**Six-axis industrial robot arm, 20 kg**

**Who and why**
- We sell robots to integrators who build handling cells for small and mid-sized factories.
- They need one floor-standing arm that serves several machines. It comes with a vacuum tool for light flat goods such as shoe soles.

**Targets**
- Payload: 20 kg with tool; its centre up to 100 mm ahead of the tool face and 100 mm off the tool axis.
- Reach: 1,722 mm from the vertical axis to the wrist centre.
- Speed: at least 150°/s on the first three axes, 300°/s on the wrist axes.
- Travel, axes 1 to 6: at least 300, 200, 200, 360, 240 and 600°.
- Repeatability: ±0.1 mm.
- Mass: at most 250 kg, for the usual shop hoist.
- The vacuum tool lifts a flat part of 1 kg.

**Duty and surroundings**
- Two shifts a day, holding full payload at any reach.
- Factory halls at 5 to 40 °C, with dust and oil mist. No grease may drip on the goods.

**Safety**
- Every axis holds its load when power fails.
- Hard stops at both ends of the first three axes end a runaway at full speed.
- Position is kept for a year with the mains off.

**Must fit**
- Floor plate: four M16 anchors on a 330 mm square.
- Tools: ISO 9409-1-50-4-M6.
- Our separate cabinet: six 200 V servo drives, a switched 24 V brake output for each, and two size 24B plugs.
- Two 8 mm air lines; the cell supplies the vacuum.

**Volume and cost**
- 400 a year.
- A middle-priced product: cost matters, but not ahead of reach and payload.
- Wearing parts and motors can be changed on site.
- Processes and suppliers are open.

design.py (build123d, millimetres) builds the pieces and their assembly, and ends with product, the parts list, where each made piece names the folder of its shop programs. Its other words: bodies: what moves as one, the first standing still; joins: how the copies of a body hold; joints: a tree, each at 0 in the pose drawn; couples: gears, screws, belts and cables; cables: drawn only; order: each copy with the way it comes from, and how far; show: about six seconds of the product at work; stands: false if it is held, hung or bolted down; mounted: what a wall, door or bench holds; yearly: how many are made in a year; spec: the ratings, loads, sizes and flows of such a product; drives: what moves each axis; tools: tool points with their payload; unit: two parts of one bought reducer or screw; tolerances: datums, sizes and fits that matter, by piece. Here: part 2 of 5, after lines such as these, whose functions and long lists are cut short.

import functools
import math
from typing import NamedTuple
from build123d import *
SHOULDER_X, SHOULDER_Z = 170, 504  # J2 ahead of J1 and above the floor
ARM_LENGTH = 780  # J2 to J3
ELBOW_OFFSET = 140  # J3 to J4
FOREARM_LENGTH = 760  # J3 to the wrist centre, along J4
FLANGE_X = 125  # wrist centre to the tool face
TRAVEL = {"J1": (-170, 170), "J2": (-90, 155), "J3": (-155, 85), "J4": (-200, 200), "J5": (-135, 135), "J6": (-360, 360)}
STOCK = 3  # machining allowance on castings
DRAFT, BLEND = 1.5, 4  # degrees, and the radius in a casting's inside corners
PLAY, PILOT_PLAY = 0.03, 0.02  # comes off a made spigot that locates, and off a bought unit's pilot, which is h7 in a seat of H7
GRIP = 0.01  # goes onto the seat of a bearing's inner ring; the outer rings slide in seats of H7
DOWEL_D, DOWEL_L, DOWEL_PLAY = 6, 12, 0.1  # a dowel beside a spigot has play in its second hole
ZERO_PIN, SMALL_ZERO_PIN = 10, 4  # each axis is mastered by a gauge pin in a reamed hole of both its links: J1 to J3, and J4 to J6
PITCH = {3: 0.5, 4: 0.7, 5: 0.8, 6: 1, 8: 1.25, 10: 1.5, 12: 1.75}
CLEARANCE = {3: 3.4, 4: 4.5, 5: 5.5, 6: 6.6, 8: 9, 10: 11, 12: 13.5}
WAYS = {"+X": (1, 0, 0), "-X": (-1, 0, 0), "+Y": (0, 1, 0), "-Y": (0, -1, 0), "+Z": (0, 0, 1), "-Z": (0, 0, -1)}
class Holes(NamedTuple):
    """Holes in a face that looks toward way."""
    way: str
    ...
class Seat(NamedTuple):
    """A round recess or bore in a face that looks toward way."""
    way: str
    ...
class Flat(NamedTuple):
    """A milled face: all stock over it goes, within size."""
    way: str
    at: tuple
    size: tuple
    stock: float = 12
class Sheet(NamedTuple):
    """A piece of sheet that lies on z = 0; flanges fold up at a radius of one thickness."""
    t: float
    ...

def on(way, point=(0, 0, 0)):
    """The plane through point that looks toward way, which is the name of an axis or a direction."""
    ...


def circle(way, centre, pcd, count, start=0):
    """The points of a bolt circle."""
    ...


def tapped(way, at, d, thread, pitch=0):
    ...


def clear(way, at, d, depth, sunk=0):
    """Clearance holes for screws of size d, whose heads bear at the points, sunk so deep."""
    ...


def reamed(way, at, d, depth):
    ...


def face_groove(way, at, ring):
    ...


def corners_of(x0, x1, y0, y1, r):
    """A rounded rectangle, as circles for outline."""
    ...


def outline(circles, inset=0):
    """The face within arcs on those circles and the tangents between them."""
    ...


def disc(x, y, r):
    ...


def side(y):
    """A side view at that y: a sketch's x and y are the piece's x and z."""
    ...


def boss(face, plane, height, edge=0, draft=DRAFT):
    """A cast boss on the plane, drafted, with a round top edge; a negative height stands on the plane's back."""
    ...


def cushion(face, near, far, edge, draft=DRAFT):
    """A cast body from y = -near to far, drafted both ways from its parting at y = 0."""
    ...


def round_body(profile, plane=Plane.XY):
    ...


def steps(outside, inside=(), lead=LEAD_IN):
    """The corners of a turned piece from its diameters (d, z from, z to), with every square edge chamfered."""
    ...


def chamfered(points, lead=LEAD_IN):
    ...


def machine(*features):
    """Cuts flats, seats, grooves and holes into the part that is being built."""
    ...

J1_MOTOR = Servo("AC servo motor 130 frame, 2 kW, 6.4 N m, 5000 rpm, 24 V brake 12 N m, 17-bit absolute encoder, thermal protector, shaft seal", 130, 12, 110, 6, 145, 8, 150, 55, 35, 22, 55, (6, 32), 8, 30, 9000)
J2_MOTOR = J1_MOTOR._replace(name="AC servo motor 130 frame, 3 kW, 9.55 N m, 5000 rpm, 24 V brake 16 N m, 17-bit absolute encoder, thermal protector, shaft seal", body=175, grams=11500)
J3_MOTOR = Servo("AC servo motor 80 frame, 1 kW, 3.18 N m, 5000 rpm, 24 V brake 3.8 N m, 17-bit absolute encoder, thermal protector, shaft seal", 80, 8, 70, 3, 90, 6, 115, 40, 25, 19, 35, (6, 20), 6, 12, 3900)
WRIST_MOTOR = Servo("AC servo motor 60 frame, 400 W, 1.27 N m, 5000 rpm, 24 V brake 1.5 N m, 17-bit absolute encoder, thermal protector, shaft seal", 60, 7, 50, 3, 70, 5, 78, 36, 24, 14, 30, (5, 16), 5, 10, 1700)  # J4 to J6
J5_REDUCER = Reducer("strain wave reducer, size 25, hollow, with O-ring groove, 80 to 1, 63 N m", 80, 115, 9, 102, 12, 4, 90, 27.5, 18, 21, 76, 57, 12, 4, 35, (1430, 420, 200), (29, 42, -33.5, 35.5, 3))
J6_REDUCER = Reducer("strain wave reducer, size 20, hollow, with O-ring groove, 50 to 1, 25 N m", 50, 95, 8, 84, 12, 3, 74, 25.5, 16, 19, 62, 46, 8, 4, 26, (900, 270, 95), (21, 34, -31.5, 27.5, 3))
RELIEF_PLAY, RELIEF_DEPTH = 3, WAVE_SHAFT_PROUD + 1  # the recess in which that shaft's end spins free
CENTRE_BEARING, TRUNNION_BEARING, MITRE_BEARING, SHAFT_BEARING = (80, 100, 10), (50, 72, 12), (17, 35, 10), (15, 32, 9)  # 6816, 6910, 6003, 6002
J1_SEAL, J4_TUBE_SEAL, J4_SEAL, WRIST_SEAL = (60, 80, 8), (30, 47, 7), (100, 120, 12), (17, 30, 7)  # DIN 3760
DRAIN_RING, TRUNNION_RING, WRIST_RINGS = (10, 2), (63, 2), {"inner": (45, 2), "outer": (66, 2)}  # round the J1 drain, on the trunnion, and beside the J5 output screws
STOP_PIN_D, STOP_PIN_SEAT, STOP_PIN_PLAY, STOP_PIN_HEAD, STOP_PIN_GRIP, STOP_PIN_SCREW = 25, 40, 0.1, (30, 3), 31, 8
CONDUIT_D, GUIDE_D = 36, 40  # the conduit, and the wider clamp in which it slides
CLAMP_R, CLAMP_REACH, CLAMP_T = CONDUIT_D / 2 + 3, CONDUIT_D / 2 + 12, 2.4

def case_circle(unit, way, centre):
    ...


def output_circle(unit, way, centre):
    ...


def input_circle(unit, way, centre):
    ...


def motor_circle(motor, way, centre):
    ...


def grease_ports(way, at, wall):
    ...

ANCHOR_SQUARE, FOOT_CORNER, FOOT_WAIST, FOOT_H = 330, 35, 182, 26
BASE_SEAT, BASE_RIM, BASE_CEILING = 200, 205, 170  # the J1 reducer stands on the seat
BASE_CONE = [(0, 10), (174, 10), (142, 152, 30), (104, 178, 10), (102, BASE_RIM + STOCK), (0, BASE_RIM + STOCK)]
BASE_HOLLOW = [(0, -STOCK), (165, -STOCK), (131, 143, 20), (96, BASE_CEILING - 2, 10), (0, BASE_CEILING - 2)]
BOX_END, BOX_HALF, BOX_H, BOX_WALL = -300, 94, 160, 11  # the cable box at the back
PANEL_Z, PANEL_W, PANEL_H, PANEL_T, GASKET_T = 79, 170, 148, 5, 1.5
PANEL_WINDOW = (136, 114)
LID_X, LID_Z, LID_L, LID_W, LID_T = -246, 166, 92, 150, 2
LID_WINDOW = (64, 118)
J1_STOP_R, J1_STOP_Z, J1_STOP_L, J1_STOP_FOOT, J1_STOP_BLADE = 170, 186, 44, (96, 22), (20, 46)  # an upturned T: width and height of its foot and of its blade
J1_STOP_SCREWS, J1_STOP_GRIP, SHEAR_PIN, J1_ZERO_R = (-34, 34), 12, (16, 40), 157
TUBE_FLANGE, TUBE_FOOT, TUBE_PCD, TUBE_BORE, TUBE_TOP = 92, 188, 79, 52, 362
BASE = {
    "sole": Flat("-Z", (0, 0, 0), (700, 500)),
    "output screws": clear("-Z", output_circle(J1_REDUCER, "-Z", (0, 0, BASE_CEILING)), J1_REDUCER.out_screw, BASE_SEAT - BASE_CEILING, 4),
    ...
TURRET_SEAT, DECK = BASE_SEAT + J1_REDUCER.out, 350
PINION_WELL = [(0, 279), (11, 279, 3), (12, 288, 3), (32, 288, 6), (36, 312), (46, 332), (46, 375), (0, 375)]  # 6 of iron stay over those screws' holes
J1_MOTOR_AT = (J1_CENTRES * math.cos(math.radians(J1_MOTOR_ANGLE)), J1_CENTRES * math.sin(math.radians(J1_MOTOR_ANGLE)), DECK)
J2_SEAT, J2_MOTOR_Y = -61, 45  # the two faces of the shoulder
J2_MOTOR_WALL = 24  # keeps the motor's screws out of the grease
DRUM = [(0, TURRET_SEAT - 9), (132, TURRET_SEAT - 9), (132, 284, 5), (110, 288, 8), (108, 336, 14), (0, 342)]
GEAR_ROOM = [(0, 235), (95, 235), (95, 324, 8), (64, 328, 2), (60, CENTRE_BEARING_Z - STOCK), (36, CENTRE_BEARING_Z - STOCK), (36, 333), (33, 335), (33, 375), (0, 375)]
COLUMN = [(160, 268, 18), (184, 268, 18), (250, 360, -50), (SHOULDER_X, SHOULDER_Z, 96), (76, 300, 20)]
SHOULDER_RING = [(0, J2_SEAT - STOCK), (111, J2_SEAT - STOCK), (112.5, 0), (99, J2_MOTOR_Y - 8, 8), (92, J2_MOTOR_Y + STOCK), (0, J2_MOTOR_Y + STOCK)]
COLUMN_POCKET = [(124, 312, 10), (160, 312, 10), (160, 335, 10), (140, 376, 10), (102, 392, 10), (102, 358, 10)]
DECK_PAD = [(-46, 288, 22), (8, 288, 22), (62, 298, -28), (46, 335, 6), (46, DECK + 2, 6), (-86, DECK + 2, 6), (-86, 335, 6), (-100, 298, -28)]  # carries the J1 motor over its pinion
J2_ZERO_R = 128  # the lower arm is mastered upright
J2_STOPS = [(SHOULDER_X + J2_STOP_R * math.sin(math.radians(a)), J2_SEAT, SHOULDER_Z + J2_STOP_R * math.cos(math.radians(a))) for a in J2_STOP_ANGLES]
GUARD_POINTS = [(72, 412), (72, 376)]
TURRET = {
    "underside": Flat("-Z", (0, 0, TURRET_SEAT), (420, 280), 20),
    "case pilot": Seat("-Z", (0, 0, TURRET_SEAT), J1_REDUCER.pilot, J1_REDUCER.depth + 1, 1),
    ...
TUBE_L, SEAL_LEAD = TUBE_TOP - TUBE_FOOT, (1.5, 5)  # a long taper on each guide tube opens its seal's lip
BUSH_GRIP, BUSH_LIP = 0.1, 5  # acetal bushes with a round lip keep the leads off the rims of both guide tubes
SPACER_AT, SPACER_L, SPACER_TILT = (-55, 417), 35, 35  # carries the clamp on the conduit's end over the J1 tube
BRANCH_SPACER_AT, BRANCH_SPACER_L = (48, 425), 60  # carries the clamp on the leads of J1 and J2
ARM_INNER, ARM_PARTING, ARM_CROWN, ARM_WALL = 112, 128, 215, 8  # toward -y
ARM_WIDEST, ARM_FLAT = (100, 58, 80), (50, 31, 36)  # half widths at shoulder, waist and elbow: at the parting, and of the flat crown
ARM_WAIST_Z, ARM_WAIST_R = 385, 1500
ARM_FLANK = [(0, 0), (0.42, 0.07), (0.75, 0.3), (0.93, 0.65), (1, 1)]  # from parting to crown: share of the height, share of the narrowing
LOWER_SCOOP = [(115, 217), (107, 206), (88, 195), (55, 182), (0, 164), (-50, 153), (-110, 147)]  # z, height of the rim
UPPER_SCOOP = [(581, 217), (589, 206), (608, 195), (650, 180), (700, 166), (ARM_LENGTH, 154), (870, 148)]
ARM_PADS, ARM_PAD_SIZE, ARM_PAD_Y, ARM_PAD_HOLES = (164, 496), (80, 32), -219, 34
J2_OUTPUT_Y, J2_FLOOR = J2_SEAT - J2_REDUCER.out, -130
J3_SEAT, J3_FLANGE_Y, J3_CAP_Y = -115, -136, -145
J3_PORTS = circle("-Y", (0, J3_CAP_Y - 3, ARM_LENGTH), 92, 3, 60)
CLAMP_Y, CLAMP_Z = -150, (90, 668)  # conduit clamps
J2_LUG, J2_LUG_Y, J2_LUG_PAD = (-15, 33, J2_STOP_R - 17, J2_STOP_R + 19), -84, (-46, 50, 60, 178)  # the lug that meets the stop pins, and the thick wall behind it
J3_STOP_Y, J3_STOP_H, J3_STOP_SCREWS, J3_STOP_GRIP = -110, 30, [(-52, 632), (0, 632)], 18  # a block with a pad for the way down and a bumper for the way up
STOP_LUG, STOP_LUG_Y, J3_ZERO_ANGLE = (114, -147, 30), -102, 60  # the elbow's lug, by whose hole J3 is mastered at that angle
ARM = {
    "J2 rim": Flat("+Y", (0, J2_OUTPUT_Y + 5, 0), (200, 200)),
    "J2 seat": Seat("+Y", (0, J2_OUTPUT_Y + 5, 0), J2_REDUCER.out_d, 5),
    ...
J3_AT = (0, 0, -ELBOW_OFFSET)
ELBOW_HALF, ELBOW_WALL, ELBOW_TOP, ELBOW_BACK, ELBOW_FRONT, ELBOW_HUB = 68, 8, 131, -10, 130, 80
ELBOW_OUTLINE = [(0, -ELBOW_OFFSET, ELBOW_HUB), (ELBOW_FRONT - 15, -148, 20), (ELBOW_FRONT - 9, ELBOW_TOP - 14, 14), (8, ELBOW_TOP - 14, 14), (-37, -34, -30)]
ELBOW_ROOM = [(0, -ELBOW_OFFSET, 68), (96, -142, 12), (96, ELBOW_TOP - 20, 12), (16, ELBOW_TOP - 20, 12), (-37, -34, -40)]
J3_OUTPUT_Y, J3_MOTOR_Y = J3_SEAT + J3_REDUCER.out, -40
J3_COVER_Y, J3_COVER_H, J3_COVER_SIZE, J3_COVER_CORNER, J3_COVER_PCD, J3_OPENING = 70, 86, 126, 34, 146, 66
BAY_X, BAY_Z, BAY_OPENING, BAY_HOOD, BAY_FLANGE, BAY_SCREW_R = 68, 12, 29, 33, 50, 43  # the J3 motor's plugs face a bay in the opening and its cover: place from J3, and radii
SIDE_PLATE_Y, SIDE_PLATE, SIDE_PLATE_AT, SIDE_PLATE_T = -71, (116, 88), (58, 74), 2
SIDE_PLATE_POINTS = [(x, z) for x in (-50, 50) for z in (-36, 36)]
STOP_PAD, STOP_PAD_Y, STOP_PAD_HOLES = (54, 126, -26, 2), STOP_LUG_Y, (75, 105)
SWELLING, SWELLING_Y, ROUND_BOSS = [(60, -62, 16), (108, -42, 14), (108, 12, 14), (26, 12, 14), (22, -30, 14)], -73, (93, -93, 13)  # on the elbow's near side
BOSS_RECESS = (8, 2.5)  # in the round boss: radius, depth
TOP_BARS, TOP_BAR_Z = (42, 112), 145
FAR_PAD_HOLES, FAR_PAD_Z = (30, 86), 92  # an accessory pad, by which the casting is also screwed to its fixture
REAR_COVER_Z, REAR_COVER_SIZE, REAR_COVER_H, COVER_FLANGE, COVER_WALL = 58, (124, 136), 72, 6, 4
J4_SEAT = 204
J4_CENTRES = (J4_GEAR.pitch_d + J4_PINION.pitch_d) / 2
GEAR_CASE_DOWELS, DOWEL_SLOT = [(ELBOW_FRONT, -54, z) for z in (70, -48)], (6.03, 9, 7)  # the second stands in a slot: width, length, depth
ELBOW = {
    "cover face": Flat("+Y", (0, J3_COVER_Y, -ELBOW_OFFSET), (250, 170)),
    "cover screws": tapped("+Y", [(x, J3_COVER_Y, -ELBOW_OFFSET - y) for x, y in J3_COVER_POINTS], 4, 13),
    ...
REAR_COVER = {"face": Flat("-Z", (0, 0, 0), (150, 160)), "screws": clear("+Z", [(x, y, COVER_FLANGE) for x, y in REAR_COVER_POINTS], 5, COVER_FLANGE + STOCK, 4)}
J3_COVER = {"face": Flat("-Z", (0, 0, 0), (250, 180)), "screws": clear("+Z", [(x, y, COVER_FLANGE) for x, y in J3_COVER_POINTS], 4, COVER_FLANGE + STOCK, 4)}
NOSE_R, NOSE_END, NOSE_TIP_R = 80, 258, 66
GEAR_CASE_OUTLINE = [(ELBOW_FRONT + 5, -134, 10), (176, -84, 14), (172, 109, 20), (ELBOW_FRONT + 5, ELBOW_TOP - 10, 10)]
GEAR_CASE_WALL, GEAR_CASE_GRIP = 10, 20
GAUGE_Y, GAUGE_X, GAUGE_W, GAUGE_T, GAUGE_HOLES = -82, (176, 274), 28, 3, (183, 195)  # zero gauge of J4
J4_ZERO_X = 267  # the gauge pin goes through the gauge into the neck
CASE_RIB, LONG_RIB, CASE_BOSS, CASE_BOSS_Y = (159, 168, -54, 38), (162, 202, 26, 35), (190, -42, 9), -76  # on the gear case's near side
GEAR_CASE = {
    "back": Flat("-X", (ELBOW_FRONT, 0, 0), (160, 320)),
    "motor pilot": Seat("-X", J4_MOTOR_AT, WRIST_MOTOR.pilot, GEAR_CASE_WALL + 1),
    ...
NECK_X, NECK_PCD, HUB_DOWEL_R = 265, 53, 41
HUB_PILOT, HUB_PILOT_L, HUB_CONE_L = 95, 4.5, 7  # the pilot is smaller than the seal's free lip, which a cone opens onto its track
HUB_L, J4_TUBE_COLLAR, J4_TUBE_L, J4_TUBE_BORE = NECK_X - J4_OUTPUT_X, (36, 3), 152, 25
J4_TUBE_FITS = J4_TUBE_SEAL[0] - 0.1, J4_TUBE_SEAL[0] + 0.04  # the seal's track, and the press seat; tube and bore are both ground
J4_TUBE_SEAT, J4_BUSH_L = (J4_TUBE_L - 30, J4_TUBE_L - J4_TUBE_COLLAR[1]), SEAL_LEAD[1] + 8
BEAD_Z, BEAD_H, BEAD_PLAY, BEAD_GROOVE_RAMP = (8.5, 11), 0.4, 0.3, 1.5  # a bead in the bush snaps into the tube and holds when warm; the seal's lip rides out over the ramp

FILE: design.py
J4_BUSH_BORE, BEAD_GROOVE_R = J4_TUBE_SEAL[0], J4_TUBE_FITS[0] / 2 - BEAD_H
BEAD_GROOVE = [(J4_TUBE_FITS[0] / 2, BEAD_Z[0] - BEAD_PLAY), (BEAD_GROOVE_R, BEAD_Z[0] - BEAD_PLAY), (BEAD_GROOVE_R, BEAD_Z[1]), (J4_TUBE_FITS[0] / 2, BEAD_Z[1] + BEAD_GROOVE_RAMP)]
BEAD = [(J4_BUSH_BORE / 2, -BEAD_Z[0]), (J4_BUSH_BORE / 2 - BEAD_H, -BEAD_Z[0]), (J4_BUSH_BORE / 2 - BEAD_H, -BEAD_Z[1]), (J4_BUSH_BORE / 2 + BEAD_H, -J4_BUSH_L)]
J4_TUBE = chamfered([(J4_TUBE_FITS[0] / 2 - SEAL_LEAD[0], 0), (J4_TUBE_FITS[0] / 2, SEAL_LEAD[1]), *BEAD_GROOVE, (J4_TUBE_FITS[0] / 2, J4_TUBE_SEAT[0]), (J4_TUBE_FITS[1] / 2, J4_TUBE_SEAT[0]), (J4_TUBE_FITS[1] / 2, J4_TUBE_SEAT[1]),
                     (J4_TUBE_COLLAR[0] / 2, J4_TUBE_SEAT[1]), (J4_TUBE_COLLAR[0] / 2, J4_TUBE_L), (J4_TUBE_BORE / 2, J4_TUBE_L), (J4_TUBE_BORE / 2, 0)])
J4_BUSH = chamfered([(18, -J4_BUSH_L), (18, BUSH_LIP), (12, BUSH_LIP, 4), (12, 0), (J4_BUSH_BORE / 2, 0), *BEAD])  # a cap, which leaves the bore free for the plugs

# ---------------------------------------------------------------- neck and forearm
FOREARM_X, NECK_R, NECK_FLANGE_R, NECK_SPIGOT, FOREARM_PCD, NECK_FLOOR = 392, 45, 69, 90, 126, 12
COLLAR_R, FOREARM_DOWEL_R = 57, 57  # a straight driver passes the collar to the forearm's screws
NECK_L, NECK_STEP = FOREARM_X - NECK_X, (49, 99)  # the step before the flange: radius, start
GROMMET_D, GROMMET_SEAT, GROMMET_X, GROMMET_T, GROMMET_SLIT = 78, 76, FOREARM_X + 4, 10, 1  # slit to each hole, it is put on the wrist's leads and grips them when it is pushed into its seat
LEAD_D = {(axis, kind): d for axis, sizes in zip(TRAVEL, [(12, 8), (12, 8), (9, 6), (7, 6), (7, 6), (7, 6)]) for kind, d in zip(("power", "encoder"), sizes)}
GROMMET_R, GROMMET_ANGLES = 22, {("J5", "encoder"): 15, ("J5", "power"): 65, ("J6", "power"): 115, ("J6", "encoder"): 165}
CORE_R, CORE_START = 11, -26  # in the conduit and its gland the J3 power lead lies in the middle, and these round it
CORE = [("J3", "encoder"), ("J4", "power"), ("J4", "encoder"), ("J6", "encoder"), ("J5", "power"), ("J5", "encoder"), ("J6", "power")]
IN_CORE = {("J3", "power"): (0, 0)} | {lead: p[:2] for lead, p in zip(CORE, circle("+Z", (0, 0, 0), 2 * CORE_R, len(CORE), CORE_START))}
INSERT_D, INSERT_SEAT, INSERT_FLOOR, INSERT_T, INSERT_GRIP = 38, 37, 2.5, 10, 0.5  # rubber with a tight hole for each lead; the conduit's gland screws down on it
IN_GROMMET = {lead: circle("+Z", (0, 0, 0), 2 * GROMMET_R, 1, angle)[0][:2] for lead, angle in GROMMET_ANGLES.items()}
NECK = chamfered([(COLLAR_R, -4), (COLLAR_R, 16, 6), (NECK_R, 38, 20), (NECK_R, NECK_STEP[1] - 5, 5), (NECK_STEP[0], NECK_STEP[1], 3), (NECK_STEP[0], NECK_L - 13, 3), (NECK_FLANGE_R, NECK_L - 13), (NECK_FLANGE_R, NECK_L),
                  ((NECK_SPIGOT - PLAY) / 2, NECK_L), ((NECK_SPIGOT - PLAY) / 2, NECK_L + 4), (36, NECK_L + 4), (36, NECK_FLOOR), (16, NECK_FLOOR), (16, 0), (HUB_PILOT / 2, 0), (HUB_PILOT / 2, -4)])
ACCESSORY_ANGLE, ACCESSORY_Z = 150, 40  # a blind M4 hole, square to the waist
NECK_HOLES = {
    "hub": clear("-Z", circle("-Z", (0, 0, 0), NECK_PCD, 6), 8, NECK_FLOOR),
    "hub dowel": reamed("-Z", (HUB_DOWEL_R, 0, 0), DOWEL_D + DOWEL_PLAY, 7.5),
    "forearm": clear("+Z", circle("+Z", (0, 0, NECK_L), FOREARM_PCD, 8, 22.5), 6, 13),
    "forearm dowel": reamed("+Z", (FOREARM_DOWEL_R, 0, NECK_L), DOWEL_D, 7.5),
    "zero hole": reamed("-X", (-COLLAR_R, 0, J4_ZERO_X - NECK_X), SMALL_ZERO_PIN, 5),
    "accessory hole": Holes(circle("+Z", (0, 0, 0), 2, 1, ACCESSORY_ANGLE)[0], circle("+Z", (0, 0, ACCESSORY_Z), 2 * (NECK_R + 1), 1, ACCESSORY_ANGLE), 4, 7.5, 5.5, PITCH[4]),
}
DRIVER_HOLE, FORK_PLUG = 70, (76, 2, 8)  # a driver reaches the neck's screws through the fork's root; the rim, wall and depth of the plug that closes it
TOP_COVER_X, TOP_COVER_Z, TOP_COVER_HALF, TOP_WINDOW_HALF = 518, 88, (76, 42), (60, 26)  # over the wrist motors' plugs
TOP_COVER_POINTS = [(x, y) for x in (-66, 0, 66) for y in (-34, 34)]
TOP_COVER = Sheet(2, corners_of(-TOP_COVER_HALF[0], TOP_COVER_HALF[0], -TOP_COVER_HALF[1], TOP_COVER_HALF[1], 8), [(x, y, CLEARANCE[4]) for x, y in TOP_COVER_POINTS])
FOREARM_HALF, FORK_GAP, FORK_ROOT, FORK_R, FORK_WALL = 78, 51, 612, 74, 8
J5_ZERO_R, J5_ZERO_ANGLE = 67, -60  # the wrist is mastered at that angle, through the fork's rim
COVER_OUTLINE = [(442, -48, 30), (540, 817, 900), (FOREARM_LENGTH, 0, FORK_R), (540, -817, 900), (442, 48, 30)]
COVER_CROWN = [(438, -33, 10), (540, 817, 865), (FOREARM_LENGTH, 0, 41), (540, -817, 865), (438, 33, 10)]
COVER_LIP, COVER_H, COVER_BULGE, BULGE_X, COVER_GRIP = 8, 37, 44, 690, 12
COVER_POINTS = [(x, s * z) for x, z in ((458, 69), (557, 71), (655, 70), (FOREARM_LENGTH, 66.5)) for s in (-1, 1)] + [(417.5, -33), (417.5, 33), (FOREARM_LENGTH + 66.5, 0)]
FOREARM_WINDOW, UNIT_POCKET = (440, 600, 42), 116  # x from, x to, half height; diameter
FOREARM_TOOLING = [(x, z) for x in (480, 570) for z in (-56, 56)]  # for the fixture's screws, under the side covers
FORK_POCKET = [(646, -42, 12), (FOREARM_LENGTH, 0, UNIT_POCKET / 2 - STOCK), (646, 42, 12)]
PULLEY_TEETH, BELT_PITCH, BELT_W, BELT_Y = 32, 5, 9, 102  # HTD 5M
BELT_TEETH = {"J5": 112, "J6": 144}
WRIST_SIDE = {"J5": -1, "J6": 1}  # the side on which each belt runs
MOTOR_X = {axis: FOREARM_LENGTH - (teeth - PULLEY_TEETH) * BELT_PITCH / 2 for axis, teeth in BELT_TEETH.items()}
PLATE_HALF, PLATE_T, PLATE_SLOTS, SLOT_TRAVEL = (40, 57), 4, [(x, z) for x in (-26, 26) for z in (-50, 50)], 6  # motor plates
PUSH_Z, PUSH_H, PUSH_X, PUSH_L, PUSH_TAB = 49, 11.5, 76, 45, 18  # tension screws
BRACKET_T, BRACKET_HOLES = 3, (-19, -9)
MOTOR_PLATE = Sheet(PLATE_T, [(PLATE_HALF[0], PUSH_Z - 8), (PLATE_HALF[0], PLATE_HALF[1]), (-PLATE_HALF[0], PLATE_HALF[1]), (-PLATE_HALF[0], -PLATE_HALF[1]), (PLATE_HALF[0], -PLATE_HALF[1])],
                    [(x, y, CLEARANCE[5], SLOT_TRAVEL) for x, y in PLATE_SLOTS] + [(0, 0, WRIST_MOTOR.pilot - 3)], {0: PUSH_TAB})
TENSION_BRACKET = Sheet(BRACKET_T, [(0, -7), (0, 7), (-25, 7), (-25, -7)], [(x, 0, CLEARANCE[4]) for x in BRACKET_HOLES], {0: PUSH_TAB})
BRACKET_THREAD = tapped("+X", [(2 * BRACKET_T, 0, PUSH_H)], 4, BRACKET_T + 1.5)


def fork_features(axis):
    """What is cut into the side of the forearm that carries that axis's belt."""
    s = WRIST_SIDE[axis]
    way, y, wall = "+Y" if s > 0 else "-Y", s * FOREARM_HALF, s * (FORK_GAP + FORK_WALL)
    tooling = [(x, y + s * STOCK, z) for x, z in FOREARM_TOOLING]
    return {
        "face": Flat(way, (620, y, 0), (460, 200)),
        "tooling recesses": Holes(way, tooling, 16, STOCK + 5, point=118),
        "tooling holes": clear(way, tooling, 6, 20),
        "pocket": Seat(way, (FOREARM_LENGTH, y, 0), UNIT_POCKET, FOREARM_HALF - FORK_GAP - FORK_WALL),
        "bore": Seat(way, (FOREARM_LENGTH, wall, 0), J5_REDUCER.pilot, FORK_WALL + 1),
        "unit screws": tapped(way, case_circle(J5_REDUCER, way, (FOREARM_LENGTH, wall, 0))[::1 if axis == "J5" else 2], J5_REDUCER.screw, FORK_WALL + 2),
        "cover screws": tapped(way, [(x, y, z) for x, z in COVER_POINTS], 4, 10),
        "plate screws": tapped(way, [(MOTOR_X[axis] + x, y, z) for x, z in PLATE_SLOTS], 5, 10),
        "bracket screws": tapped(way, [(MOTOR_X[axis] + PUSH_X + x, y, -s * PUSH_Z) for x in BRACKET_HOLES], 4, 9),
    }


FORK = {axis: fork_features(axis) for axis in WRIST_SIDE}
FOREARM = {
    "back": Flat("-X", (FOREARM_X, 0, 0), (150, 150)),
    "neck seat": Seat("-X", (FOREARM_X, 0, 0), NECK_SPIGOT, 5),
    "neck screws": tapped("-X", circle("-X", (FOREARM_X, 0, 0), FOREARM_PCD, 8, 22.5), 6, 14),
    "dowel": reamed("-X", (FOREARM_X, FOREARM_DOWEL_R, 0), DOWEL_D + DOWEL_PLAY, 7.5),
    "grommet seat": Seat("-X", (FOREARM_X + 5, 0, 0), GROMMET_SEAT, 21, 0),
    "top": Flat("+Z", (TOP_COVER_X, 0, TOP_COVER_Z), (180, 110)),
    "top screws": tapped("+Z", [(TOP_COVER_X + x, y, TOP_COVER_Z) for x, y in TOP_COVER_POINTS], 4, 10),
    "J5 zero hole": reamed("+Y", circle("+Y", (FOREARM_LENGTH, FOREARM_HALF, 0), 2 * J5_ZERO_R, 1, J5_ZERO_ANGLE)[0], SMALL_ZERO_PIN, FOREARM_HALF - FORK_GAP + 2),
}
SIDE_COVER = {"face": Flat("-Z", (620, 0, 0), (460, 200)), "screws": clear("+Z", [(x, y, COVER_GRIP) for x, y in COVER_POINTS], 4, COVER_GRIP + STOCK, 24)}
MOTOR_PLATE_CUTS = {"pilot": Seat("+Z", (0, 0, PLATE_T), WRIST_MOTOR.pilot, PLATE_T + 1, 0), "screws": clear("+Z", motor_circle(WRIST_MOTOR, "+Z", (0, 0, PLATE_T)), 5, PLATE_T)}

# ---------------------------------------------------------------- wrist: x runs toward the flange
WRIST_R, WRIST_HALF, WRIST_NOSE_R, WRIST_BORE, CARRIER_PCD = 56, 49, 48, 66, 80
J5_OUTPUT_Y = -FORK_GAP - FORK_WALL + J5_REDUCER.out - J5_REDUCER.thick
TOOL_FLANGE_T = 12
J6_SEAT = FLANGE_X - TOOL_FLANGE_T - J6_REDUCER.out
WRIST = {
    "output side": Flat("-Y", (0, -WRIST_HALF, 0), (120, 120)),
    "output seat": Seat("-Y", (0, -WRIST_HALF, 0), J5_REDUCER.out_d, WRIST_HALF + J5_OUTPUT_Y),
    "shaft relief": Seat("-Y", (0, J5_OUTPUT_Y, 0), J5_REDUCER.bore + RELIEF_PLAY, RELIEF_DEPTH, 0),
    **{f"{name} ring": face_groove("-Y", (0, J5_OUTPUT_Y, 0), ring) for name, ring in WRIST_RINGS.items()},
    "carrier side": Flat("+Y", (0, WRIST_HALF, 0), (120, 120)),
    "carrier seat": Seat("+Y", (0, WRIST_HALF, 0), WRIST_BORE, 14),
    "carrier screws": tapped("+Y", circle("+Y", (0, WRIST_HALF, 0), CARRIER_PCD, 6, 30), 4, 11),
    "output screws": clear("+Y", output_circle(J5_REDUCER, "+Y", (0, J5_OUTPUT_Y + 11, 0)), J5_REDUCER.out_screw, 16, 4),
    "nose": Flat("+X", (J6_SEAT, 0, 0), (110, 110)),
    "unit pilot": Seat("+X", (J6_SEAT, 0, 0), J6_REDUCER.pilot, J6_REDUCER.depth + 1),
    "unit screws": tapped("+X", case_circle(J6_REDUCER, "+X", (J6_SEAT, 0, 0)), J6_REDUCER.screw, 9),
    "zero hole": reamed("+Y", (J5_ZERO_R, WRIST_NOSE_R, 0), SMALL_ZERO_PIN, 7),  # for J5; a bridge with two pins sets the flange's hole in line with it for J6
    **{name: grease_ports(way, [(0, 0, WAYS[way][2] * (WRIST_R - 1.5))], 9)._replace(head=(17.5, 3)) for name, way in (("grease inlet", "+Z"), ("grease outlet", "-Z"))},
}

# J5 support and J6 drive train; z is the distance from the wrist centre
MITRE_TEETH, MITRE_MODULE, MITRE_FACE, MITRE_BACK, MITRE_BORE, MITRE_HUB, MITRE_KEY = 24, 1.5, 8, 32, 12, 28, (4, 10)
SHIM = (MITRE_BORE, 18, 0.5)  # DIN 988, picked at assembly to set the mitre gears' backlash
MITRE_SHOULDER = MITRE_BACK + SHIM[2]
SHAFT_BEARINGS_Y, TRUNNION_Y, CARRIER_END, PULLEY_Y = (41, 74), 63, 83, 87
CARRIER_GROOVE = (47, TRUNNION_Y + TRUNNION_BEARING[2], 2.15)  # DIN 471: diameter, start, width
SHAFT_GROOVE = (14.3, CARRIER_END, 1.1)
TRUNNION_GROOVE = (TRUNNION_RING[0], SHAFT_BEARINGS_Y[0] + 2.5, 2.8)
WAVE_WASHER = (26.4, 31.6, 0.4, 1.6)  # bore, outside, thickness and height, which is 3 when free: it loads the outer bearing, whose ring floats
SPRING_SEAT, THRUST_SEAT = SHAFT_BEARINGS_Y[1] - WAVE_WASHER[3], SHAFT_BEARINGS_Y[0] + MITRE_BEARING[2]
SEAL_FLOOR, SEAL_TRACK = 61, WRIST_SEAL[0] - 0.05  # the seal stands between the bearings, its lip toward the gears and its back on a shoulder; the inner bearing passes over its track
SHAFT_CONE = (SEAL_FLOOR + 1, SEAL_FLOOR + 4.5)  # opens the lip
CARRIER = steps([(WRIST_BORE - PLAY, SHAFT_BEARINGS_Y[0], WRIST_HALF), (88, WRIST_HALF, WRIST_HALF + 6), (56, WRIST_HALF + 6, TRUNNION_Y), (TRUNNION_BEARING[0] + GRIP, TRUNNION_Y, CARRIER_END)],
                [(MITRE_BEARING[1], SHAFT_BEARINGS_Y[0], THRUST_SEAT), (WRIST_SEAL[1], THRUST_SEAT, SEAL_FLOOR), (26, SEAL_FLOOR, SPRING_SEAT), (SHAFT_BEARING[1], SPRING_SEAT, CARRIER_END)])
CARRIER_HOLES = clear("+Z", circle("+Z", (0, 0, WRIST_HALF + 6), CARRIER_PCD, 6, 30), 4, 6)
HOUSING_Y = FORK_GAP + FORK_WALL
BEARING_HOUSING = steps([(UNIT_POCKET - 1, HOUSING_Y, HOUSING_Y + J5_REDUCER.thick), (86, HOUSING_Y + J5_REDUCER.thick, 80)],
                        [(90, HOUSING_Y, HOUSING_Y + 2), (TRUNNION_BEARING[1], HOUSING_Y + 2, 80)])  # free in its pocket: the bearing centres it before it is screwed down
HOUSING_HOLES = clear("+Z", circle("+Z", (0, 0, HOUSING_Y + J5_REDUCER.thick), J5_REDUCER.pcd, 6), 4, J5_REDUCER.thick)
CROSS_SHAFT = steps([(MITRE_BORE - 0.01, 15, MITRE_SHOULDER), (21, MITRE_SHOULDER, SHAFT_BEARINGS_Y[0]), (MITRE_BEARING[0] + GRIP, SHAFT_BEARINGS_Y[0], THRUST_SEAT), (SEAL_TRACK, THRUST_SEAT, SHAFT_CONE[0]),
                     (SHAFT_BEARING[0] + GRIP, SHAFT_CONE[1], PULLEY_Y), (WRIST_MOTOR.shaft - 0.01, PULLEY_Y, 108)])
MITRE_KEY_Z, PULLEY_KEY_Z = 23.5, 97.5
J6_INPUT_X = J6_SEAT + J6_REDUCER.hollow[2]
INPUT_SHAFT = steps([(MITRE_BORE - 0.01, 15, MITRE_SHOULDER), (19, MITRE_SHOULDER, J6_INPUT_X - 6), (40, J6_INPUT_X - 6, J6_INPUT_X + 3)], [(0, 15, J6_INPUT_X), (J6_REDUCER.hollow[1], J6_INPUT_X, J6_INPUT_X + 3)])
INPUT_SHAFT_HOLES = clear("+Z", input_circle(J6_REDUCER, "+Z", (0, 0, J6_INPUT_X)), 3, 6)
PULLEY_D, GROOVE_DEPTH, GROOVE_R, GROOVE_FLARE, GROOVE_TIP_R = 49.8, 2.16, 1.56, 7, 0.48  # HTD 5M, 32 teeth: the groove's depth, its floor, the angle of each flank, and the tips
TOOTH_H, TOOTH_R, TOOTH_ROOT_R = 2.06, 1.49, 0.43  # of an HTD 5M belt
J5_INPUT_Y = HOUSING_Y + J5_REDUCER.thick - J5_REDUCER.hollow[2]
J5_PULLEY_RIM, J5_PULLEY_HUB = (-5, 6), (28, 11)  # the rim's ends; diameter and end of the hub by which it is held for grooving
J5_PULLEY = steps([(PULLEY_D, *J5_PULLEY_RIM), (J5_PULLEY_HUB[0], J5_PULLEY_RIM[1], J5_PULLEY_HUB[1])], [(J5_REDUCER.hollow[1], J5_PULLEY_RIM[0], 0), (20, 0, J5_PULLEY_HUB[1])], 0.3)
J5_PULLEY_HOLES = clear("+Z", input_circle(J5_REDUCER, "+Z", (0, 0, 4)), 3, 4, 2)

# tool flange, ISO 9409-1-50-4-M6; z = 0 lies on the reducer's output
ISO_PCD, ISO_RIM, ISO_RECESS, ISO_PIN = 50, 63, 31.5, 6
TOOL_FLANGE = steps([(J6_REDUCER.pilot, -2, TOOL_FLANGE_T - 6), (ISO_RIM, TOOL_FLANGE_T - 6, TOOL_FLANGE_T)],
                    [(J6_REDUCER.out_d, -2, 0), (J6_REDUCER.bore + RELIEF_PLAY, 0, RELIEF_DEPTH), (0, RELIEF_DEPTH, TOOL_FLANGE_T - 6), (ISO_RECESS, TOOL_FLANGE_T - 6, TOOL_FLANGE_T)])
TOOL_FLANGE_HOLES = {
    "output": clear("+Z", output_circle(J6_REDUCER, "+Z", (0, 0, 7)), J6_REDUCER.out_screw, 7, TOOL_FLANGE_T - 7),
    "tool": tapped("+Z", circle("+Z", (0, 0, TOOL_FLANGE_T), ISO_PCD, 4, 45), 6, TOOL_FLANGE_T + 2.5),
    "pin": Holes("+Z", [(ISO_PCD / 2, 0, TOOL_FLANGE_T)], ISO_PIN, 8, reamed=True),
    "zero hole": reamed("+X", (J6_REDUCER.pilot / 2, 0, 2), SMALL_ZERO_PIN, 4),
}

# ---------------------------------------------------------------- vacuum tool; z = 0 lies on the tool face, y runs along the sole
ADAPTER_D, ADAPTER_T, POST_L, POST_W, POST_T = 82, 10, 186, (64, 46), 16
POST_SCREWS, HEAD_SCREWS, HEAD_SIZE, SOLE_T = 48, 28, (-29, 11, 56, 26), 6  # head: x from, x to, width, height
CUP_POINTS, CUP_D, CUP_H, G_EIGHTH = [(-18, -18), (-18, 18)], 25, 12, (9.728, 0.907)  # ports G1/8; the lips spread to 28 on the work
SOLE = Sheet(SOLE_T, [(-9, -54, 29), (118, -14, -100), (-9, 46, 37), (-140, -14, -102)], [(0, s * HEAD_SCREWS / 2, CLEARANCE[5]) for s in (-1, 1)] + [(x, y, 10.5) for x, y in CUP_POINTS])
TOOL_ADAPTER = steps([(ISO_RECESS - PLAY, -4, 0), (ADAPTER_D, 0, ADAPTER_T)])
ADAPTER_HOLES = {
    "flange": clear("+Z", circle("+Z", (0, 0, ADAPTER_T), ISO_PCD, 4, 45), 6, ADAPTER_T),
    "post": clear("-Z", [(0, s * POST_SCREWS / 2, 5.5) for s in (-1, 1)], 5, ADAPTER_T - 5.5, 5.5),
    "pin": Holes("-Z", [(ISO_PCD / 2, 0, 0)], ISO_PIN + DOWEL_PLAY, 6.5, reamed=True),
}
POST_HOLES = {"top": tapped("-Z", [(0, s * POST_SCREWS / 2, 0) for s in (-1, 1)], 5, 14), "foot": tapped("+Z", [(0, s * HEAD_SCREWS / 2, POST_L) for s in (-1, 1)], 5, 15)}
HEAD_HOLES = {
    "screws": clear("+Z", [(0, s * HEAD_SCREWS / 2, HEAD_SIZE[3]) for s in (-1, 1)], 5, HEAD_SIZE[3]),
    "ports": tapped("+Z", [(x, y, HEAD_SIZE[3]) for x, y in CUP_POINTS], G_EIGHTH[0], HEAD_SIZE[3] + 2, G_EIGHTH[1]),
}

# cable ties that hold the hoses: what each is drawn round, as circles
TIE_W, TIE_T, TIE_HEAD = 4.8, 1.3, (8, 7, 5.6)

ARM_TIE_Z, ARM_TIE = 362, [(32, -ARM_CROWN + 14, 14), (12, -168, 46), (47.5, -ARM_INNER - 11, 11), (-47.5, -ARM_INNER - 11, 11), (-38.5, -165, 20), (-47, -218, 9)]
CONDUIT_TIE, CONDUIT_ARCH = [(0, 0, CONDUIT_D / 2 - 0.4), (26, 0, 9)], ((7, -224, 28), (14, 7, 13))  # the place and heading of the conduit beside the elbow
LOOP_TIE, LOOP_TIES = [(0, 0, CONDUIT_D / 2 - 0.4), (0, 14, 4)], [((-56, -7, 460), (-8, -1, 6)), ((-83, -10, 476), (-9, -1, 4)), ((-141, -13, 484), (-10, -1, -1))]  # on the conduit's rear loop
FOREARM_TIE_X = 665
FOREARM_TIE = [(-85, 75, 3), (-112, 44, 3), (-112, -44, 3), (-85, -75.4, 3), (-52, -80.3, 1), (-52, 80.3, 1), (-67, 94, 4)]  # round one cheek, so that the tool can fold into the fork
HOSE_D, BLUE_SIDE = 8, (-7, 3, -5)  # the blue hose lies against the red one, toward that side
HOSE_TIE = [(0, 0, HOSE_D / 2 - 0.2), (HOSE_D, 0, HOSE_D / 2 - 0.2)]
HOSE_TIES = [("lower arm", (-129, -200, 44), (4, 0, 9)), ("lower arm", (-37, -228, 577), (1, 0, 20)), ("lower arm", (4, -256, 807), (3, -12, 8)), ("elbow", (136, -258, 74), (8, 1, 4)),
             ("forearm", (354, 20, 59), (5, 7, 1)), ("wrist", (208, -135, 155), (-9, 1, 0)), ("wrist", (126, -134, 14), (3, 1, -7))]  # on the red hose

# ---------------------------------------------------------------- small bought pieces
INPUT_GEAR_L = {J2_MOTOR: 144, J3_MOTOR: 84}
END_WASHER = {J1_MOTOR: (9, 28, 3), WRIST_MOTOR: (5.5, 18, 2)}
EARTH_WASHER, GLAND_NUT = (6.4, 12, 1.6), (40, 46, 5)
SET_SCREW_L, PULLEY_HUB, TERMINAL_T, TERMINAL_L = 6, 30, 1, 26.5
STOP_NUT = {5: (8, 4.7, 6.2), 6: (10, 5.2, 7)}  # ISO 7040: across flats, height of the hexagon and in all
SPACER_THREADS = {length: [Holes(way, [(0, 0, z)], 6, 0, 14, PITCH[6]) for way, z in (("-Z", 0), ("+Z", length))] for length in (SPACER_L, BRANCH_SPACER_L)}
GLAND_L, GLAND_THREAD_L, GLAND_BORE, LEAD_GLAND_L = 26, 12, 33, 23
LEAD_GLAND_THREAD = Holes("+Z", [(0, 0, LEAD_GLAND_L)], GLAND_NUT[0], 0, GLAND_THREAD_L + 2.5, 1.5)
SOCKET_T, SOCKET_DEPTH, UNION_L, FITTING_L = 5, 24, 20, 21
PULLEY_THREAD = Holes("+Y", [(0, PULLEY_HUB / 2, 4)], 4, 0, (PULLEY_HUB - WRIST_MOTOR.shaft) / 2, PITCH[4])
MITRE_THREAD = Holes("+Y", [(0, MITRE_HUB / 2, MITRE_BACK - 5)], 4, 0, (MITRE_HUB - MITRE_BORE) / 2, PITCH[4])


# ================================================================ castings: the skin with its stock, and the room that the core leaves
def blend(skin, shape, radius=BLEND):
    """Adds a shape to the skin that is being built, with a fillet where they meet."""
    add(shape)
    fillet(skin.edges(Select.NEW), radius)


@functools.cache
def base_skin():
    a, hollow = ANCHOR_SQUARE / 2, FOOT_WAIST + 400
    foot = [(-a, -a, FOOT_CORNER), (0, -hollow, -400), (a, -a, FOOT_CORNER), (hollow, 0, -400), (a, a, FOOT_CORNER), (0, hollow, -400), (-a, a, FOOT_CORNER)]
    floor = Plane.XY.offset(-STOCK)
    with BuildPart() as skin:
        add(boss(outline(foot), floor, FOOT_H + STOCK, 4))
        blend(skin, round_body(BASE_CONE))
        add(boss(outline(corners_of(BOX_END - 5.5, -60, -BOX_HALF, BOX_HALF, 14)), floor, BOX_H + STOCK, 6, 1.2))
        add(boss(outline(corners_of(LID_X - LID_L / 2 - 1, LID_X + LID_L / 2 + 1, -LID_W / 2 - 1, LID_W / 2 + 1, 9)), Plane.XY.offset(BOX_H - 2), LID_Z - BOX_H + 2 + STOCK))
        blend(skin, boss(outline(corners_of(-J1_STOP_R - J1_STOP_L / 2 - 2, -80, -J1_STOP_FOOT[0] / 2 - 3, J1_STOP_FOOT[0] / 2 + 3, 6)), Plane.XY.offset(BOX_H - 6), J1_STOP_Z + STOCK - BOX_H + 6))
    return skin.part


@functools.cache
def base_room():
    with BuildPart() as room:
        add(round_body(BASE_HOLLOW))
        add(boss(outline(corners_of(BOX_END + 12, -60, BOX_WALL - BOX_HALF, BOX_HALF - BOX_WALL, 10)), Plane.XY.offset(-STOCK), BOX_H + STOCK - BOX_WALL, 5))
        add(boss(disc(0, 0, TUBE_BORE / 2 + 2), Plane.XY.offset(BASE_CEILING - 10), 75))
        add(boss(outline(corners_of(LID_X - LID_WINDOW[0] / 2, LID_X + LID_WINDOW[0] / 2, -LID_WINDOW[1] / 2, LID_WINDOW[1] / 2, 6)), Plane.XY.offset(BOX_H - 20), 50, draft=1))
        with BuildSketch(on("-X", (BOX_END + 25, 0, PANEL_Z))):
            RectangleRounded(*PANEL_WINDOW, 10)
        extrude(amount=45)
    return room.part


def casting(skin, room, *features):
    """A casting with its flats, seats and holes."""
    with BuildPart() as part:
        add(skin)
        add(room, mode=Mode.SUBTRACT)
        machine(*features)
    return part.part


def drafted(x0, x1, z0, z1):
    """A block whose four sides slope from the parting at y = 0: it gives flat ends their draft."""
    return cushion(outline(corners_of(x0, x1, z0, z1, 8)), 150, 150, 0)


def make_base():
    return casting(base_skin(), base_room(), *BASE.values())


@functools.cache
def turret_skin():
    with BuildPart() as skin:
        add(round_body(DRUM))
        add(drafted(-150, 150, TURRET_SEAT - STOCK - 3, DECK), mode=Mode.INTERSECT)
        blend(skin, cushion(outline(COLUMN), -J2_SEAT - 6, J2_MOTOR_Y - 6, 8))
        add([boss(outline(COLUMN_POCKET), side(-62), -50, 5, 3), boss(outline(COLUMN_POCKET), side(46), 40, 5, 3)], mode=Mode.SUBTRACT)
        add(round_body(SHOULDER_RING, on("+Y", (SHOULDER_X, 0, SHOULDER_Z))))
        for u, _, v in J2_STOPS:
            add(boss(outline([(u, v, STOP_PIN_D), ((u + SHOULDER_X) / 2, (v + SHOULDER_Z) / 2, 34)]), side(0), STOCK - J2_SEAT))
        add(boss(outline([(SHOULDER_X, SHOULDER_Z + J2_ZERO_R, 11), (SHOULDER_X, SHOULDER_Z + 90, 18)]), side(0), STOCK - J2_SEAT))
        add(cushion(outline(corners_of(-J1_ZERO_R - 11, -120, TURRET_SEAT - STOCK, TURRET_SEAT + 20, 4)), 13, 13, 2))
        add(boss(outline([(*GUARD_POINTS[1], 13), (*GUARD_POINTS[0], 13)]), side(0), STOCK - J2_SEAT))
        blend(skin, boss(outline(DECK_PAD), side(0), 58, 3) + boss(outline(DECK_PAD), side(0), -(J1_MOTOR_AT[1] + 70), 0.5, 1), 3)
    return skin.part


@functools.cache
def turret_room():
    x, y, _ = J1_MOTOR_AT
    with BuildPart() as room:
        add(round_body(GEAR_ROOM))
        add(round_body(PINION_WELL, Plane.XY.shift_origin((x, y, 0))))
        add(round_body([(0, -85), (89, -85), (89, J2_SEAT + 27), (98, J2_SEAT + 34, 5), (98, 0), (88, J2_MOTOR_Y - J2_MOTOR_WALL, 6), (51, J2_MOTOR_Y - J2_MOTOR_WALL), (51, 70), (0, 70)],
                       on("+Y", (SHOULDER_X, 0, SHOULDER_Z))))
    return room.part


def make_turret():
    return casting(turret_skin(), turret_room(), *TURRET.values())


def arm_outline(share, inset):
    """The lower arm seen from the side, that share of the way from its widest to its crown."""
    shoulder, waist, elbow = (a + (b - a) * share for a, b in zip(ARM_WIDEST, ARM_FLAT))
    hollow = waist + ARM_WAIST_R
    return outline([(0, 0, shoulder), (hollow, ARM_WAIST_Z, -ARM_WAIST_R), (0, ARM_LENGTH, elbow), (-hollow, ARM_WAIST_Z, -ARM_WAIST_R)], inset)


def arm_tube(wall):
    """The lower arm's tube, less wall all round."""
    height = ARM_CROWN - wall - ARM_PARTING
    with BuildPart() as tube:
        loft([side(-ARM_PARTING - rise * height) * arm_outline(share, wall * (1 - share / 2)) for rise, share in ARM_FLANK])
        add(boss(arm_outline(0, wall), side(-ARM_PARTING), ARM_INNER + wall - ARM_PARTING, 12 - wall * 0.8, 3))
    return tube.part


def scoop(points, beyond):
    """What is left off the tube over a hub."""
    edge = [(-height, z) for z, height in points]
    with BuildPart() as cut:
        with BuildSketch(Plane.YZ):
            with BuildLine():
                Spline(*edge)
                Polyline(edge[-1], (-beyond, edge[-1][1]), (-beyond, edge[0][1]), edge[0])
            make_face()
        extrude(amount=120, both=True)
    return cut.part


@functools.cache
def arm_skin():
    parting = side(-ARM_PARTING)
    with BuildPart() as skin:
        add(arm_tube(0))
        add([scoop(LOWER_SCOOP, 240), scoop(UPPER_SCOOP, 240)], mode=Mode.SUBTRACT)
        add(boss(disc(0, 0, 92), parting, -(ARM_PARTING + J2_OUTPUT_Y + 5 + STOCK)))
        add(boss(disc(0, ARM_LENGTH, 95), parting, -J3_FLANGE_Y - ARM_PARTING, 2))
        add(boss(disc(0, ARM_LENGTH, 95), parting, -(ARM_PARTING + J3_SEAT + STOCK + 1)))
        blend(skin, boss(outline(corners_of(*J2_LUG, 7)), side(-ARM_INNER - 4), -(ARM_INNER + 4 + J2_LUG_Y), 3))
        add(boss(outline([(x, z, 13) for x, z in J3_STOP_SCREWS]), side(-ARM_INNER - 14), -(ARM_INNER + 14 + J3_STOP_Y + STOCK)))
        for z in ARM_PADS:
            add(boss(outline(corners_of(-ARM_PAD_SIZE[0] / 2, ARM_PAD_SIZE[0] / 2, z - ARM_PAD_SIZE[1] / 2, z + ARM_PAD_SIZE[1] / 2, 12)), side(-ARM_CROWN + 14), -ARM_PAD_Y - ARM_CROWN + 14 + STOCK, draft=3))
    return skin.part


@functools.cache
def arm_room():
    inner = side(-ARM_INNER - 3)
    with BuildPart() as room:
        add(arm_tube(ARM_WALL))
        add(boss(disc(0, 0, 98), inner, -J2_FLOOR - ARM_INNER - 3), mode=Mode.SUBTRACT)
        add(boss(disc(0, ARM_LENGTH, 95), inner, -J3_FLANGE_Y - ARM_INNER - 3), mode=Mode.SUBTRACT)
        add(boss(disc(0, ARM_LENGTH, 68), inner, -J3_CAP_Y - ARM_INNER - 3, 6, 4), mode=Mode.SUBTRACT)
        for x, y, z in J3_PORTS:
            add(boss(disc(x, z, 12), inner, -y - ARM_INNER - 3 + 2, 1, 3), mode=Mode.SUBTRACT)
        add(boss(outline([(x, z, 14) for x, z in J3_STOP_SCREWS]), inner, 15, 2, 3), mode=Mode.SUBTRACT)
        add(boss(outline(corners_of(*J2_LUG_PAD, 24)), inner, -J2_FLOOR - ARM_INNER - 3, 0, 10), mode=Mode.SUBTRACT)
        for z in CLAMP_Z:
            add(boss(disc(CLAMP_REACH, z, 10), inner, -CLAMP_Y - ARM_INNER - 3 + 2, 0, 3), mode=Mode.SUBTRACT)
    return room.part


def arm_grease_room():
    return round_body([(0, J3_FLANGE_Y), (58, J3_FLANGE_Y, 5), (60, J3_SEAT + STOCK + 1), (59, J3_SEAT + 25), (0, J3_SEAT + 25)], on("+Y", (0, 0, ARM_LENGTH)))


def make_lower_arm():
    return casting(arm_skin(), [arm_room(), arm_grease_room()], *(f for value in ARM.values() for f in (value if isinstance(value, list) else [value])))


@functools.cache
def elbow_skin():
    (px, pz), (pw, ph), (lx, lz, lug) = SIDE_PLATE_AT, SIDE_PLATE, STOP_LUG
    near = side(-ELBOW_HALF + 12)
    with BuildPart() as skin:
        add(cushion(outline(ELBOW_OUTLINE), ELBOW_HALF, ELBOW_HALF, 8))
        add(cushion(outline(corners_of(ELBOW_BACK - STOCK - 2, 20, REAR_COVER_Z - REAR_COVER_SIZE[1] / 2 - 2, REAR_COVER_Z + REAR_COVER_SIZE[1] / 2 + 3, 5)), 63, 63, 3))
        add(boss(disc(0, -ELBOW_OFFSET, 74), near, -J3_OUTPUT_Y + 4 + STOCK - ELBOW_HALF + 12))
        add(boss(outline([(0, -ELBOW_OFFSET, ELBOW_HUB + 2), (BAY_X, BAY_Z - ELBOW_OFFSET, BAY_FLANGE + 2)]), side(0), -(J3_COVER_Y + STOCK)))
        add(boss(outline([(x, FAR_PAD_Z, 13) for x in FAR_PAD_HOLES]), side(ELBOW_HALF - 1), ELBOW_HALF - 1 - J3_COVER_Y - STOCK, draft=20))
        add(boss(outline(corners_of(px - pw / 2 - 1, px + pw / 2 + 1, pz - ph / 2 - 1, pz + ph / 2 + 1, 9)), near, -SIDE_PLATE_Y + STOCK - ELBOW_HALF + 12))
        blend(skin, boss(outline(corners_of(*STOP_PAD, 12)), near, -STOP_PAD_Y - ELBOW_HALF + 12, 3))
        blend(skin, boss(outline(corners_of(lx - lug / 2, lx + lug / 2, lz - lug / 2, lz + lug / 2, 8)), near, -STOP_LUG_Y - ELBOW_HALF + 12, 2))
        blend(skin, boss(disc(*ROUND_BOSS), near, -SWELLING_Y - ELBOW_HALF + 12, 1.5), 2)
        add(boss(disc(*ROUND_BOSS[:2], BOSS_RECESS[0]), side(SWELLING_Y), -BOSS_RECESS[1], 1, 10), mode=Mode.SUBTRACT)
        add(boss(outline(SWELLING), side(1 - ELBOW_HALF), -SWELLING_Y - ELBOW_HALF + 1, 4, 45))
        for x in TOP_BARS:
            blend(skin, cushion(outline(corners_of(x - 13, x + 13, ELBOW_TOP - 12, TOP_BAR_Z + STOCK + 2, 4)), 48, 48, 2))
    return skin.part


@functools.cache
def elbow_room():
    px, pz = SIDE_PLATE_AT
    with BuildPart() as room:
        add(cushion(outline(ELBOW_ROOM), ELBOW_HALF - ELBOW_WALL, ELBOW_HALF - ELBOW_WALL, 6))
        add(boss(disc(0, -ELBOW_OFFSET, 72), side(-ELBOW_HALF), -(ELBOW_HALF + J3_MOTOR_Y + STOCK)), mode=Mode.SUBTRACT)  # the J3 motor's wall
        add([boss(disc(px + x, pz + z, 8), side(-ELBOW_HALF), -18, 2) for x, z in SIDE_PLATE_POINTS], mode=Mode.SUBTRACT)
        add(round_body([(0, -100), (31, -100), (31, J3_MOTOR_Y + 20), (J3_OPENING, J3_MOTOR_Y + 20), (J3_OPENING, 100), (0, 100)], on("+Y", J3_AT)))
        add(boss(outline([(0, -ELBOW_OFFSET, J3_OPENING - 2), (BAY_X, BAY_Z - ELBOW_OFFSET, BAY_OPENING + 1)]), side(40), -59))
        add(boss(outline(corners_of(px - 40, px + 40, pz - 29, pz + 33, 10)), side(-40), 60))
        with BuildSketch(on("+X", (100, 0, 32))):  # the J4 motor and the wrist's leads pass here
            RectangleRounded(78, 146, 12)
        extrude(amount=60)
        with BuildSketch(on("-X", (20, 0, REAR_COVER_Z))):
            RectangleRounded(84, 106, 14)
        extrude(amount=60)
    return room.part


def make_elbow_housing():
    return casting(elbow_skin(), elbow_room(), *ELBOW.values())


@functools.cache
def gear_case_skin():
    with BuildPart() as skin:
        add(cushion(outline(GEAR_CASE_OUTLINE), ELBOW_HALF, ELBOW_HALF, 7))
        blend(skin, round_body([(0, 140), (NOSE_R - 12, 140), (NOSE_R, 156, 6), (NOSE_R, J4_SEAT + 9), (0, J4_SEAT + 9)], on("+X")) & drafted(100, J4_SEAT + STOCK + 2, -100, 100))
        add(boss(outline(corners_of(GAUGE_X[0] - 1, J4_SEAT - 1, -13, 13, 5)), side(-70), -GAUGE_Y - 70 + STOCK))
        add(boss(outline(corners_of(*CASE_RIB, 4)), side(-55), -GAUGE_Y - 56, 2))
        add(boss(outline(corners_of(*LONG_RIB, 4)), side(-55), -GAUGE_Y - 58, 2))
        add(boss(disc(*CASE_BOSS), side(-55), -CASE_BOSS_Y - 55, 1.5))
    return skin.part


@functools.cache
def gear_case_room():
    with BuildPart() as room:
        add(round_body([(0, 105), (18, 105), (18, ELBOW_FRONT + GEAR_CASE_WALL), (54, ELBOW_FRONT + GEAR_CASE_WALL, 4), (54, 235), (0, 235)], on("+X")))
        add(round_body([(0, 105), (21, 105), (21, ELBOW_FRONT + 20), (0, ELBOW_FRONT + 20)], on("+X", (0, 0, J4_CENTRES))))
        with BuildPart() as upper:
            with BuildSketch(on("+X", (ELBOW_FRONT + GEAR_CASE_WALL, 0, 70))):
                RectangleRounded(80, 100, 16)
            extrude(amount=40)
            fillet(upper.faces().sort_by(Axis.X)[-1].edges(), 8)
    return room.part


def make_gear_case():
    with BuildPart() as part:
        add(casting(gear_case_skin(), gear_case_room(), *GEAR_CASE.values()))
        with BuildSketch(on("+X", GEAR_CASE_DOWELS[1])):
            SlotOverall(DOWEL_SLOT[1], DOWEL_SLOT[0], rotation=90)
        extrude(amount=DOWEL_SLOT[2], mode=Mode.SUBTRACT)
    return part.part


def hood(foot, top, start, height, edge):
    """A tapering cup from the outline foot, at z = start, to the outline top."""
    with BuildPart() as part:
        loft([Pos(0, 0, start) * foot, Pos(0, 0, height) * top], ruled=True)
        fillet(part.faces().sort_by(Axis.Z)[-1].edges(), edge)
    return part.part


def rear_hood(wall):
    w, h = REAR_COVER_SIZE[0] / 2 - 14, REAR_COVER_SIZE[1] / 2 - 4
    return hood(outline(corners_of(-w, w, -h, h, 24), wall), outline(corners_of(4 - w, w - 4, 22 - h, h - 2, 24), wall), -STOCK, REAR_COVER_H - wall, 14 - wall)


@functools.cache
def rear_cover_skin():
    w, h = REAR_COVER_SIZE[0] / 2, REAR_COVER_SIZE[1] / 2
    with BuildPart() as skin:
        add(boss(outline(corners_of(-w, w, -h, h, 10)), Plane.XY.offset(-STOCK), COVER_FLANGE + STOCK + 1, 1.5))
        blend(skin, rear_hood(0), 2)
    return skin.part


def make_rear_cover():
    return casting(rear_cover_skin(), rear_hood(COVER_WALL), *REAR_COVER.values())


def j3_hood(wall):
    half = J3_COVER_SIZE / 2
    corners = corners_of(-half, half, -half, half, J3_COVER_CORNER)
    return boss(outline([*corners[:2], (BAY_X, -BAY_Z, BAY_HOOD), *corners[2:]], wall), Plane.XY.offset(-STOCK), J3_COVER_H + STOCK - wall, 16 - wall, 2)


@functools.cache
def j3_cover_skin():
    with BuildPart() as skin:
        add(boss(outline([(0, 0, ELBOW_HUB), (BAY_X, -BAY_Z, BAY_FLANGE)]), Plane.XY.offset(-STOCK), COVER_FLANGE + STOCK + 1, 1.5))
        blend(skin, j3_hood(0), 3)
    return skin.part


def make_j3_motor_cover():
    return casting(j3_cover_skin(), j3_hood(COVER_WALL), *J3_COVER.values())


@functools.cache
def forearm_skin():
    with BuildPart() as skin:
        for s in (-1, 1):
            loft([side(s * y) * outline(COVER_OUTLINE, -out) for y, out in ((0, 4), (FOREARM_HALF / 2, 2.6), (FOREARM_HALF + STOCK, 0))])
        blend(skin, round_body([(0, FOREARM_X - 9), (NECK_FLANGE_R, FOREARM_X - 9), (NECK_FLANGE_R + 0.5, FOREARM_X + 8, 8), (76, FOREARM_X + 22), (76, FOREARM_X + 34), (0, FOREARM_X + 34)], on("+X"))
            & drafted(FOREARM_X - STOCK - 2, FOREARM_LENGTH, -100, 100))
        for s in (-1, 1):
            add(boss(outline(FORK_POCKET), side(s * (FOREARM_HALF + STOCK)), s * (FOREARM_HALF - FORK_GAP - FORK_WALL), 4, 3), mode=Mode.SUBTRACT)
        length, width = (half + 1 for half in TOP_COVER_HALF)
        add(cushion(outline(corners_of(TOP_COVER_X - length - 1, TOP_COVER_X + length + 1, 70, TOP_COVER_Z + STOCK + 1, 3)), width, width, 0))
    return skin.part


@functools.cache
def forearm_room():
    x0, x1, half = FOREARM_WINDOW
    with BuildPart() as room:
        add(cushion(outline(corners_of(FOREARM_X + 24, FORK_ROOT - 8, -76, 76, 32)), FOREARM_HALF - 14, FOREARM_HALF - 14, 8))
        add(cushion(outline(corners_of(x0 - 2, x1 + 2, -half - 2, half + 2, 12)), FOREARM_HALF + 25, FOREARM_HALF + 25, 0))
        add(cushion(outline(corners_of(TOP_COVER_X - TOP_WINDOW_HALF[0], TOP_COVER_X + TOP_WINDOW_HALF[0], 50, TOP_COVER_Z + 30, 8)), TOP_WINDOW_HALF[1], TOP_WINDOW_HALF[1], 6))
        add(on("+X").location * tube(DRIVER_HOLE, 0, FOREARM_X - 35, FORK_ROOT + 10))
        extrude(outline(corners_of(FORK_ROOT, FOREARM_LENGTH + FORK_R + 40, -FORK_GAP, FORK_GAP, 12)), 110, both=True)
        add(cushion(disc(FOREARM_LENGTH, 0, J5_REDUCER.pilot / 2 - 2), FOREARM_HALF + 25, FOREARM_HALF + 25, 0))
    return room.part


def make_forearm():
    return casting(forearm_skin(), forearm_room(), *FOREARM.values(), *FORK["J5"].values(), *FORK["J6"].values())


def cover_hood(wall):
    """The side cover's hood: a rim, sloping flanks, a flat top, and a swelling over the wrist's pulley."""
    swell = lambda back, r: outline([(back + 8, 8 - r, 8), (FOREARM_LENGTH, 0, r), (back + 8, r - 8, 8)], wall)
    with BuildPart() as part:
        loft([Pos(0, 0, -STOCK) * outline(COVER_OUTLINE, wall), Pos(0, 0, COVER_LIP - wall / 3) * outline(COVER_OUTLINE, wall + 0.4), Pos(0, 0, COVER_H - wall) * outline(COVER_CROWN, wall * 0.6)], ruled=True)
        loft([Pos(0, 0, COVER_LIP - wall / 3 - 2) * swell(BULGE_X - 26, FORK_R - 1.5), Pos(0, 0, COVER_BULGE - wall) * swell(BULGE_X + 20, FORK_R - 29)], ruled=True)
    return part.part
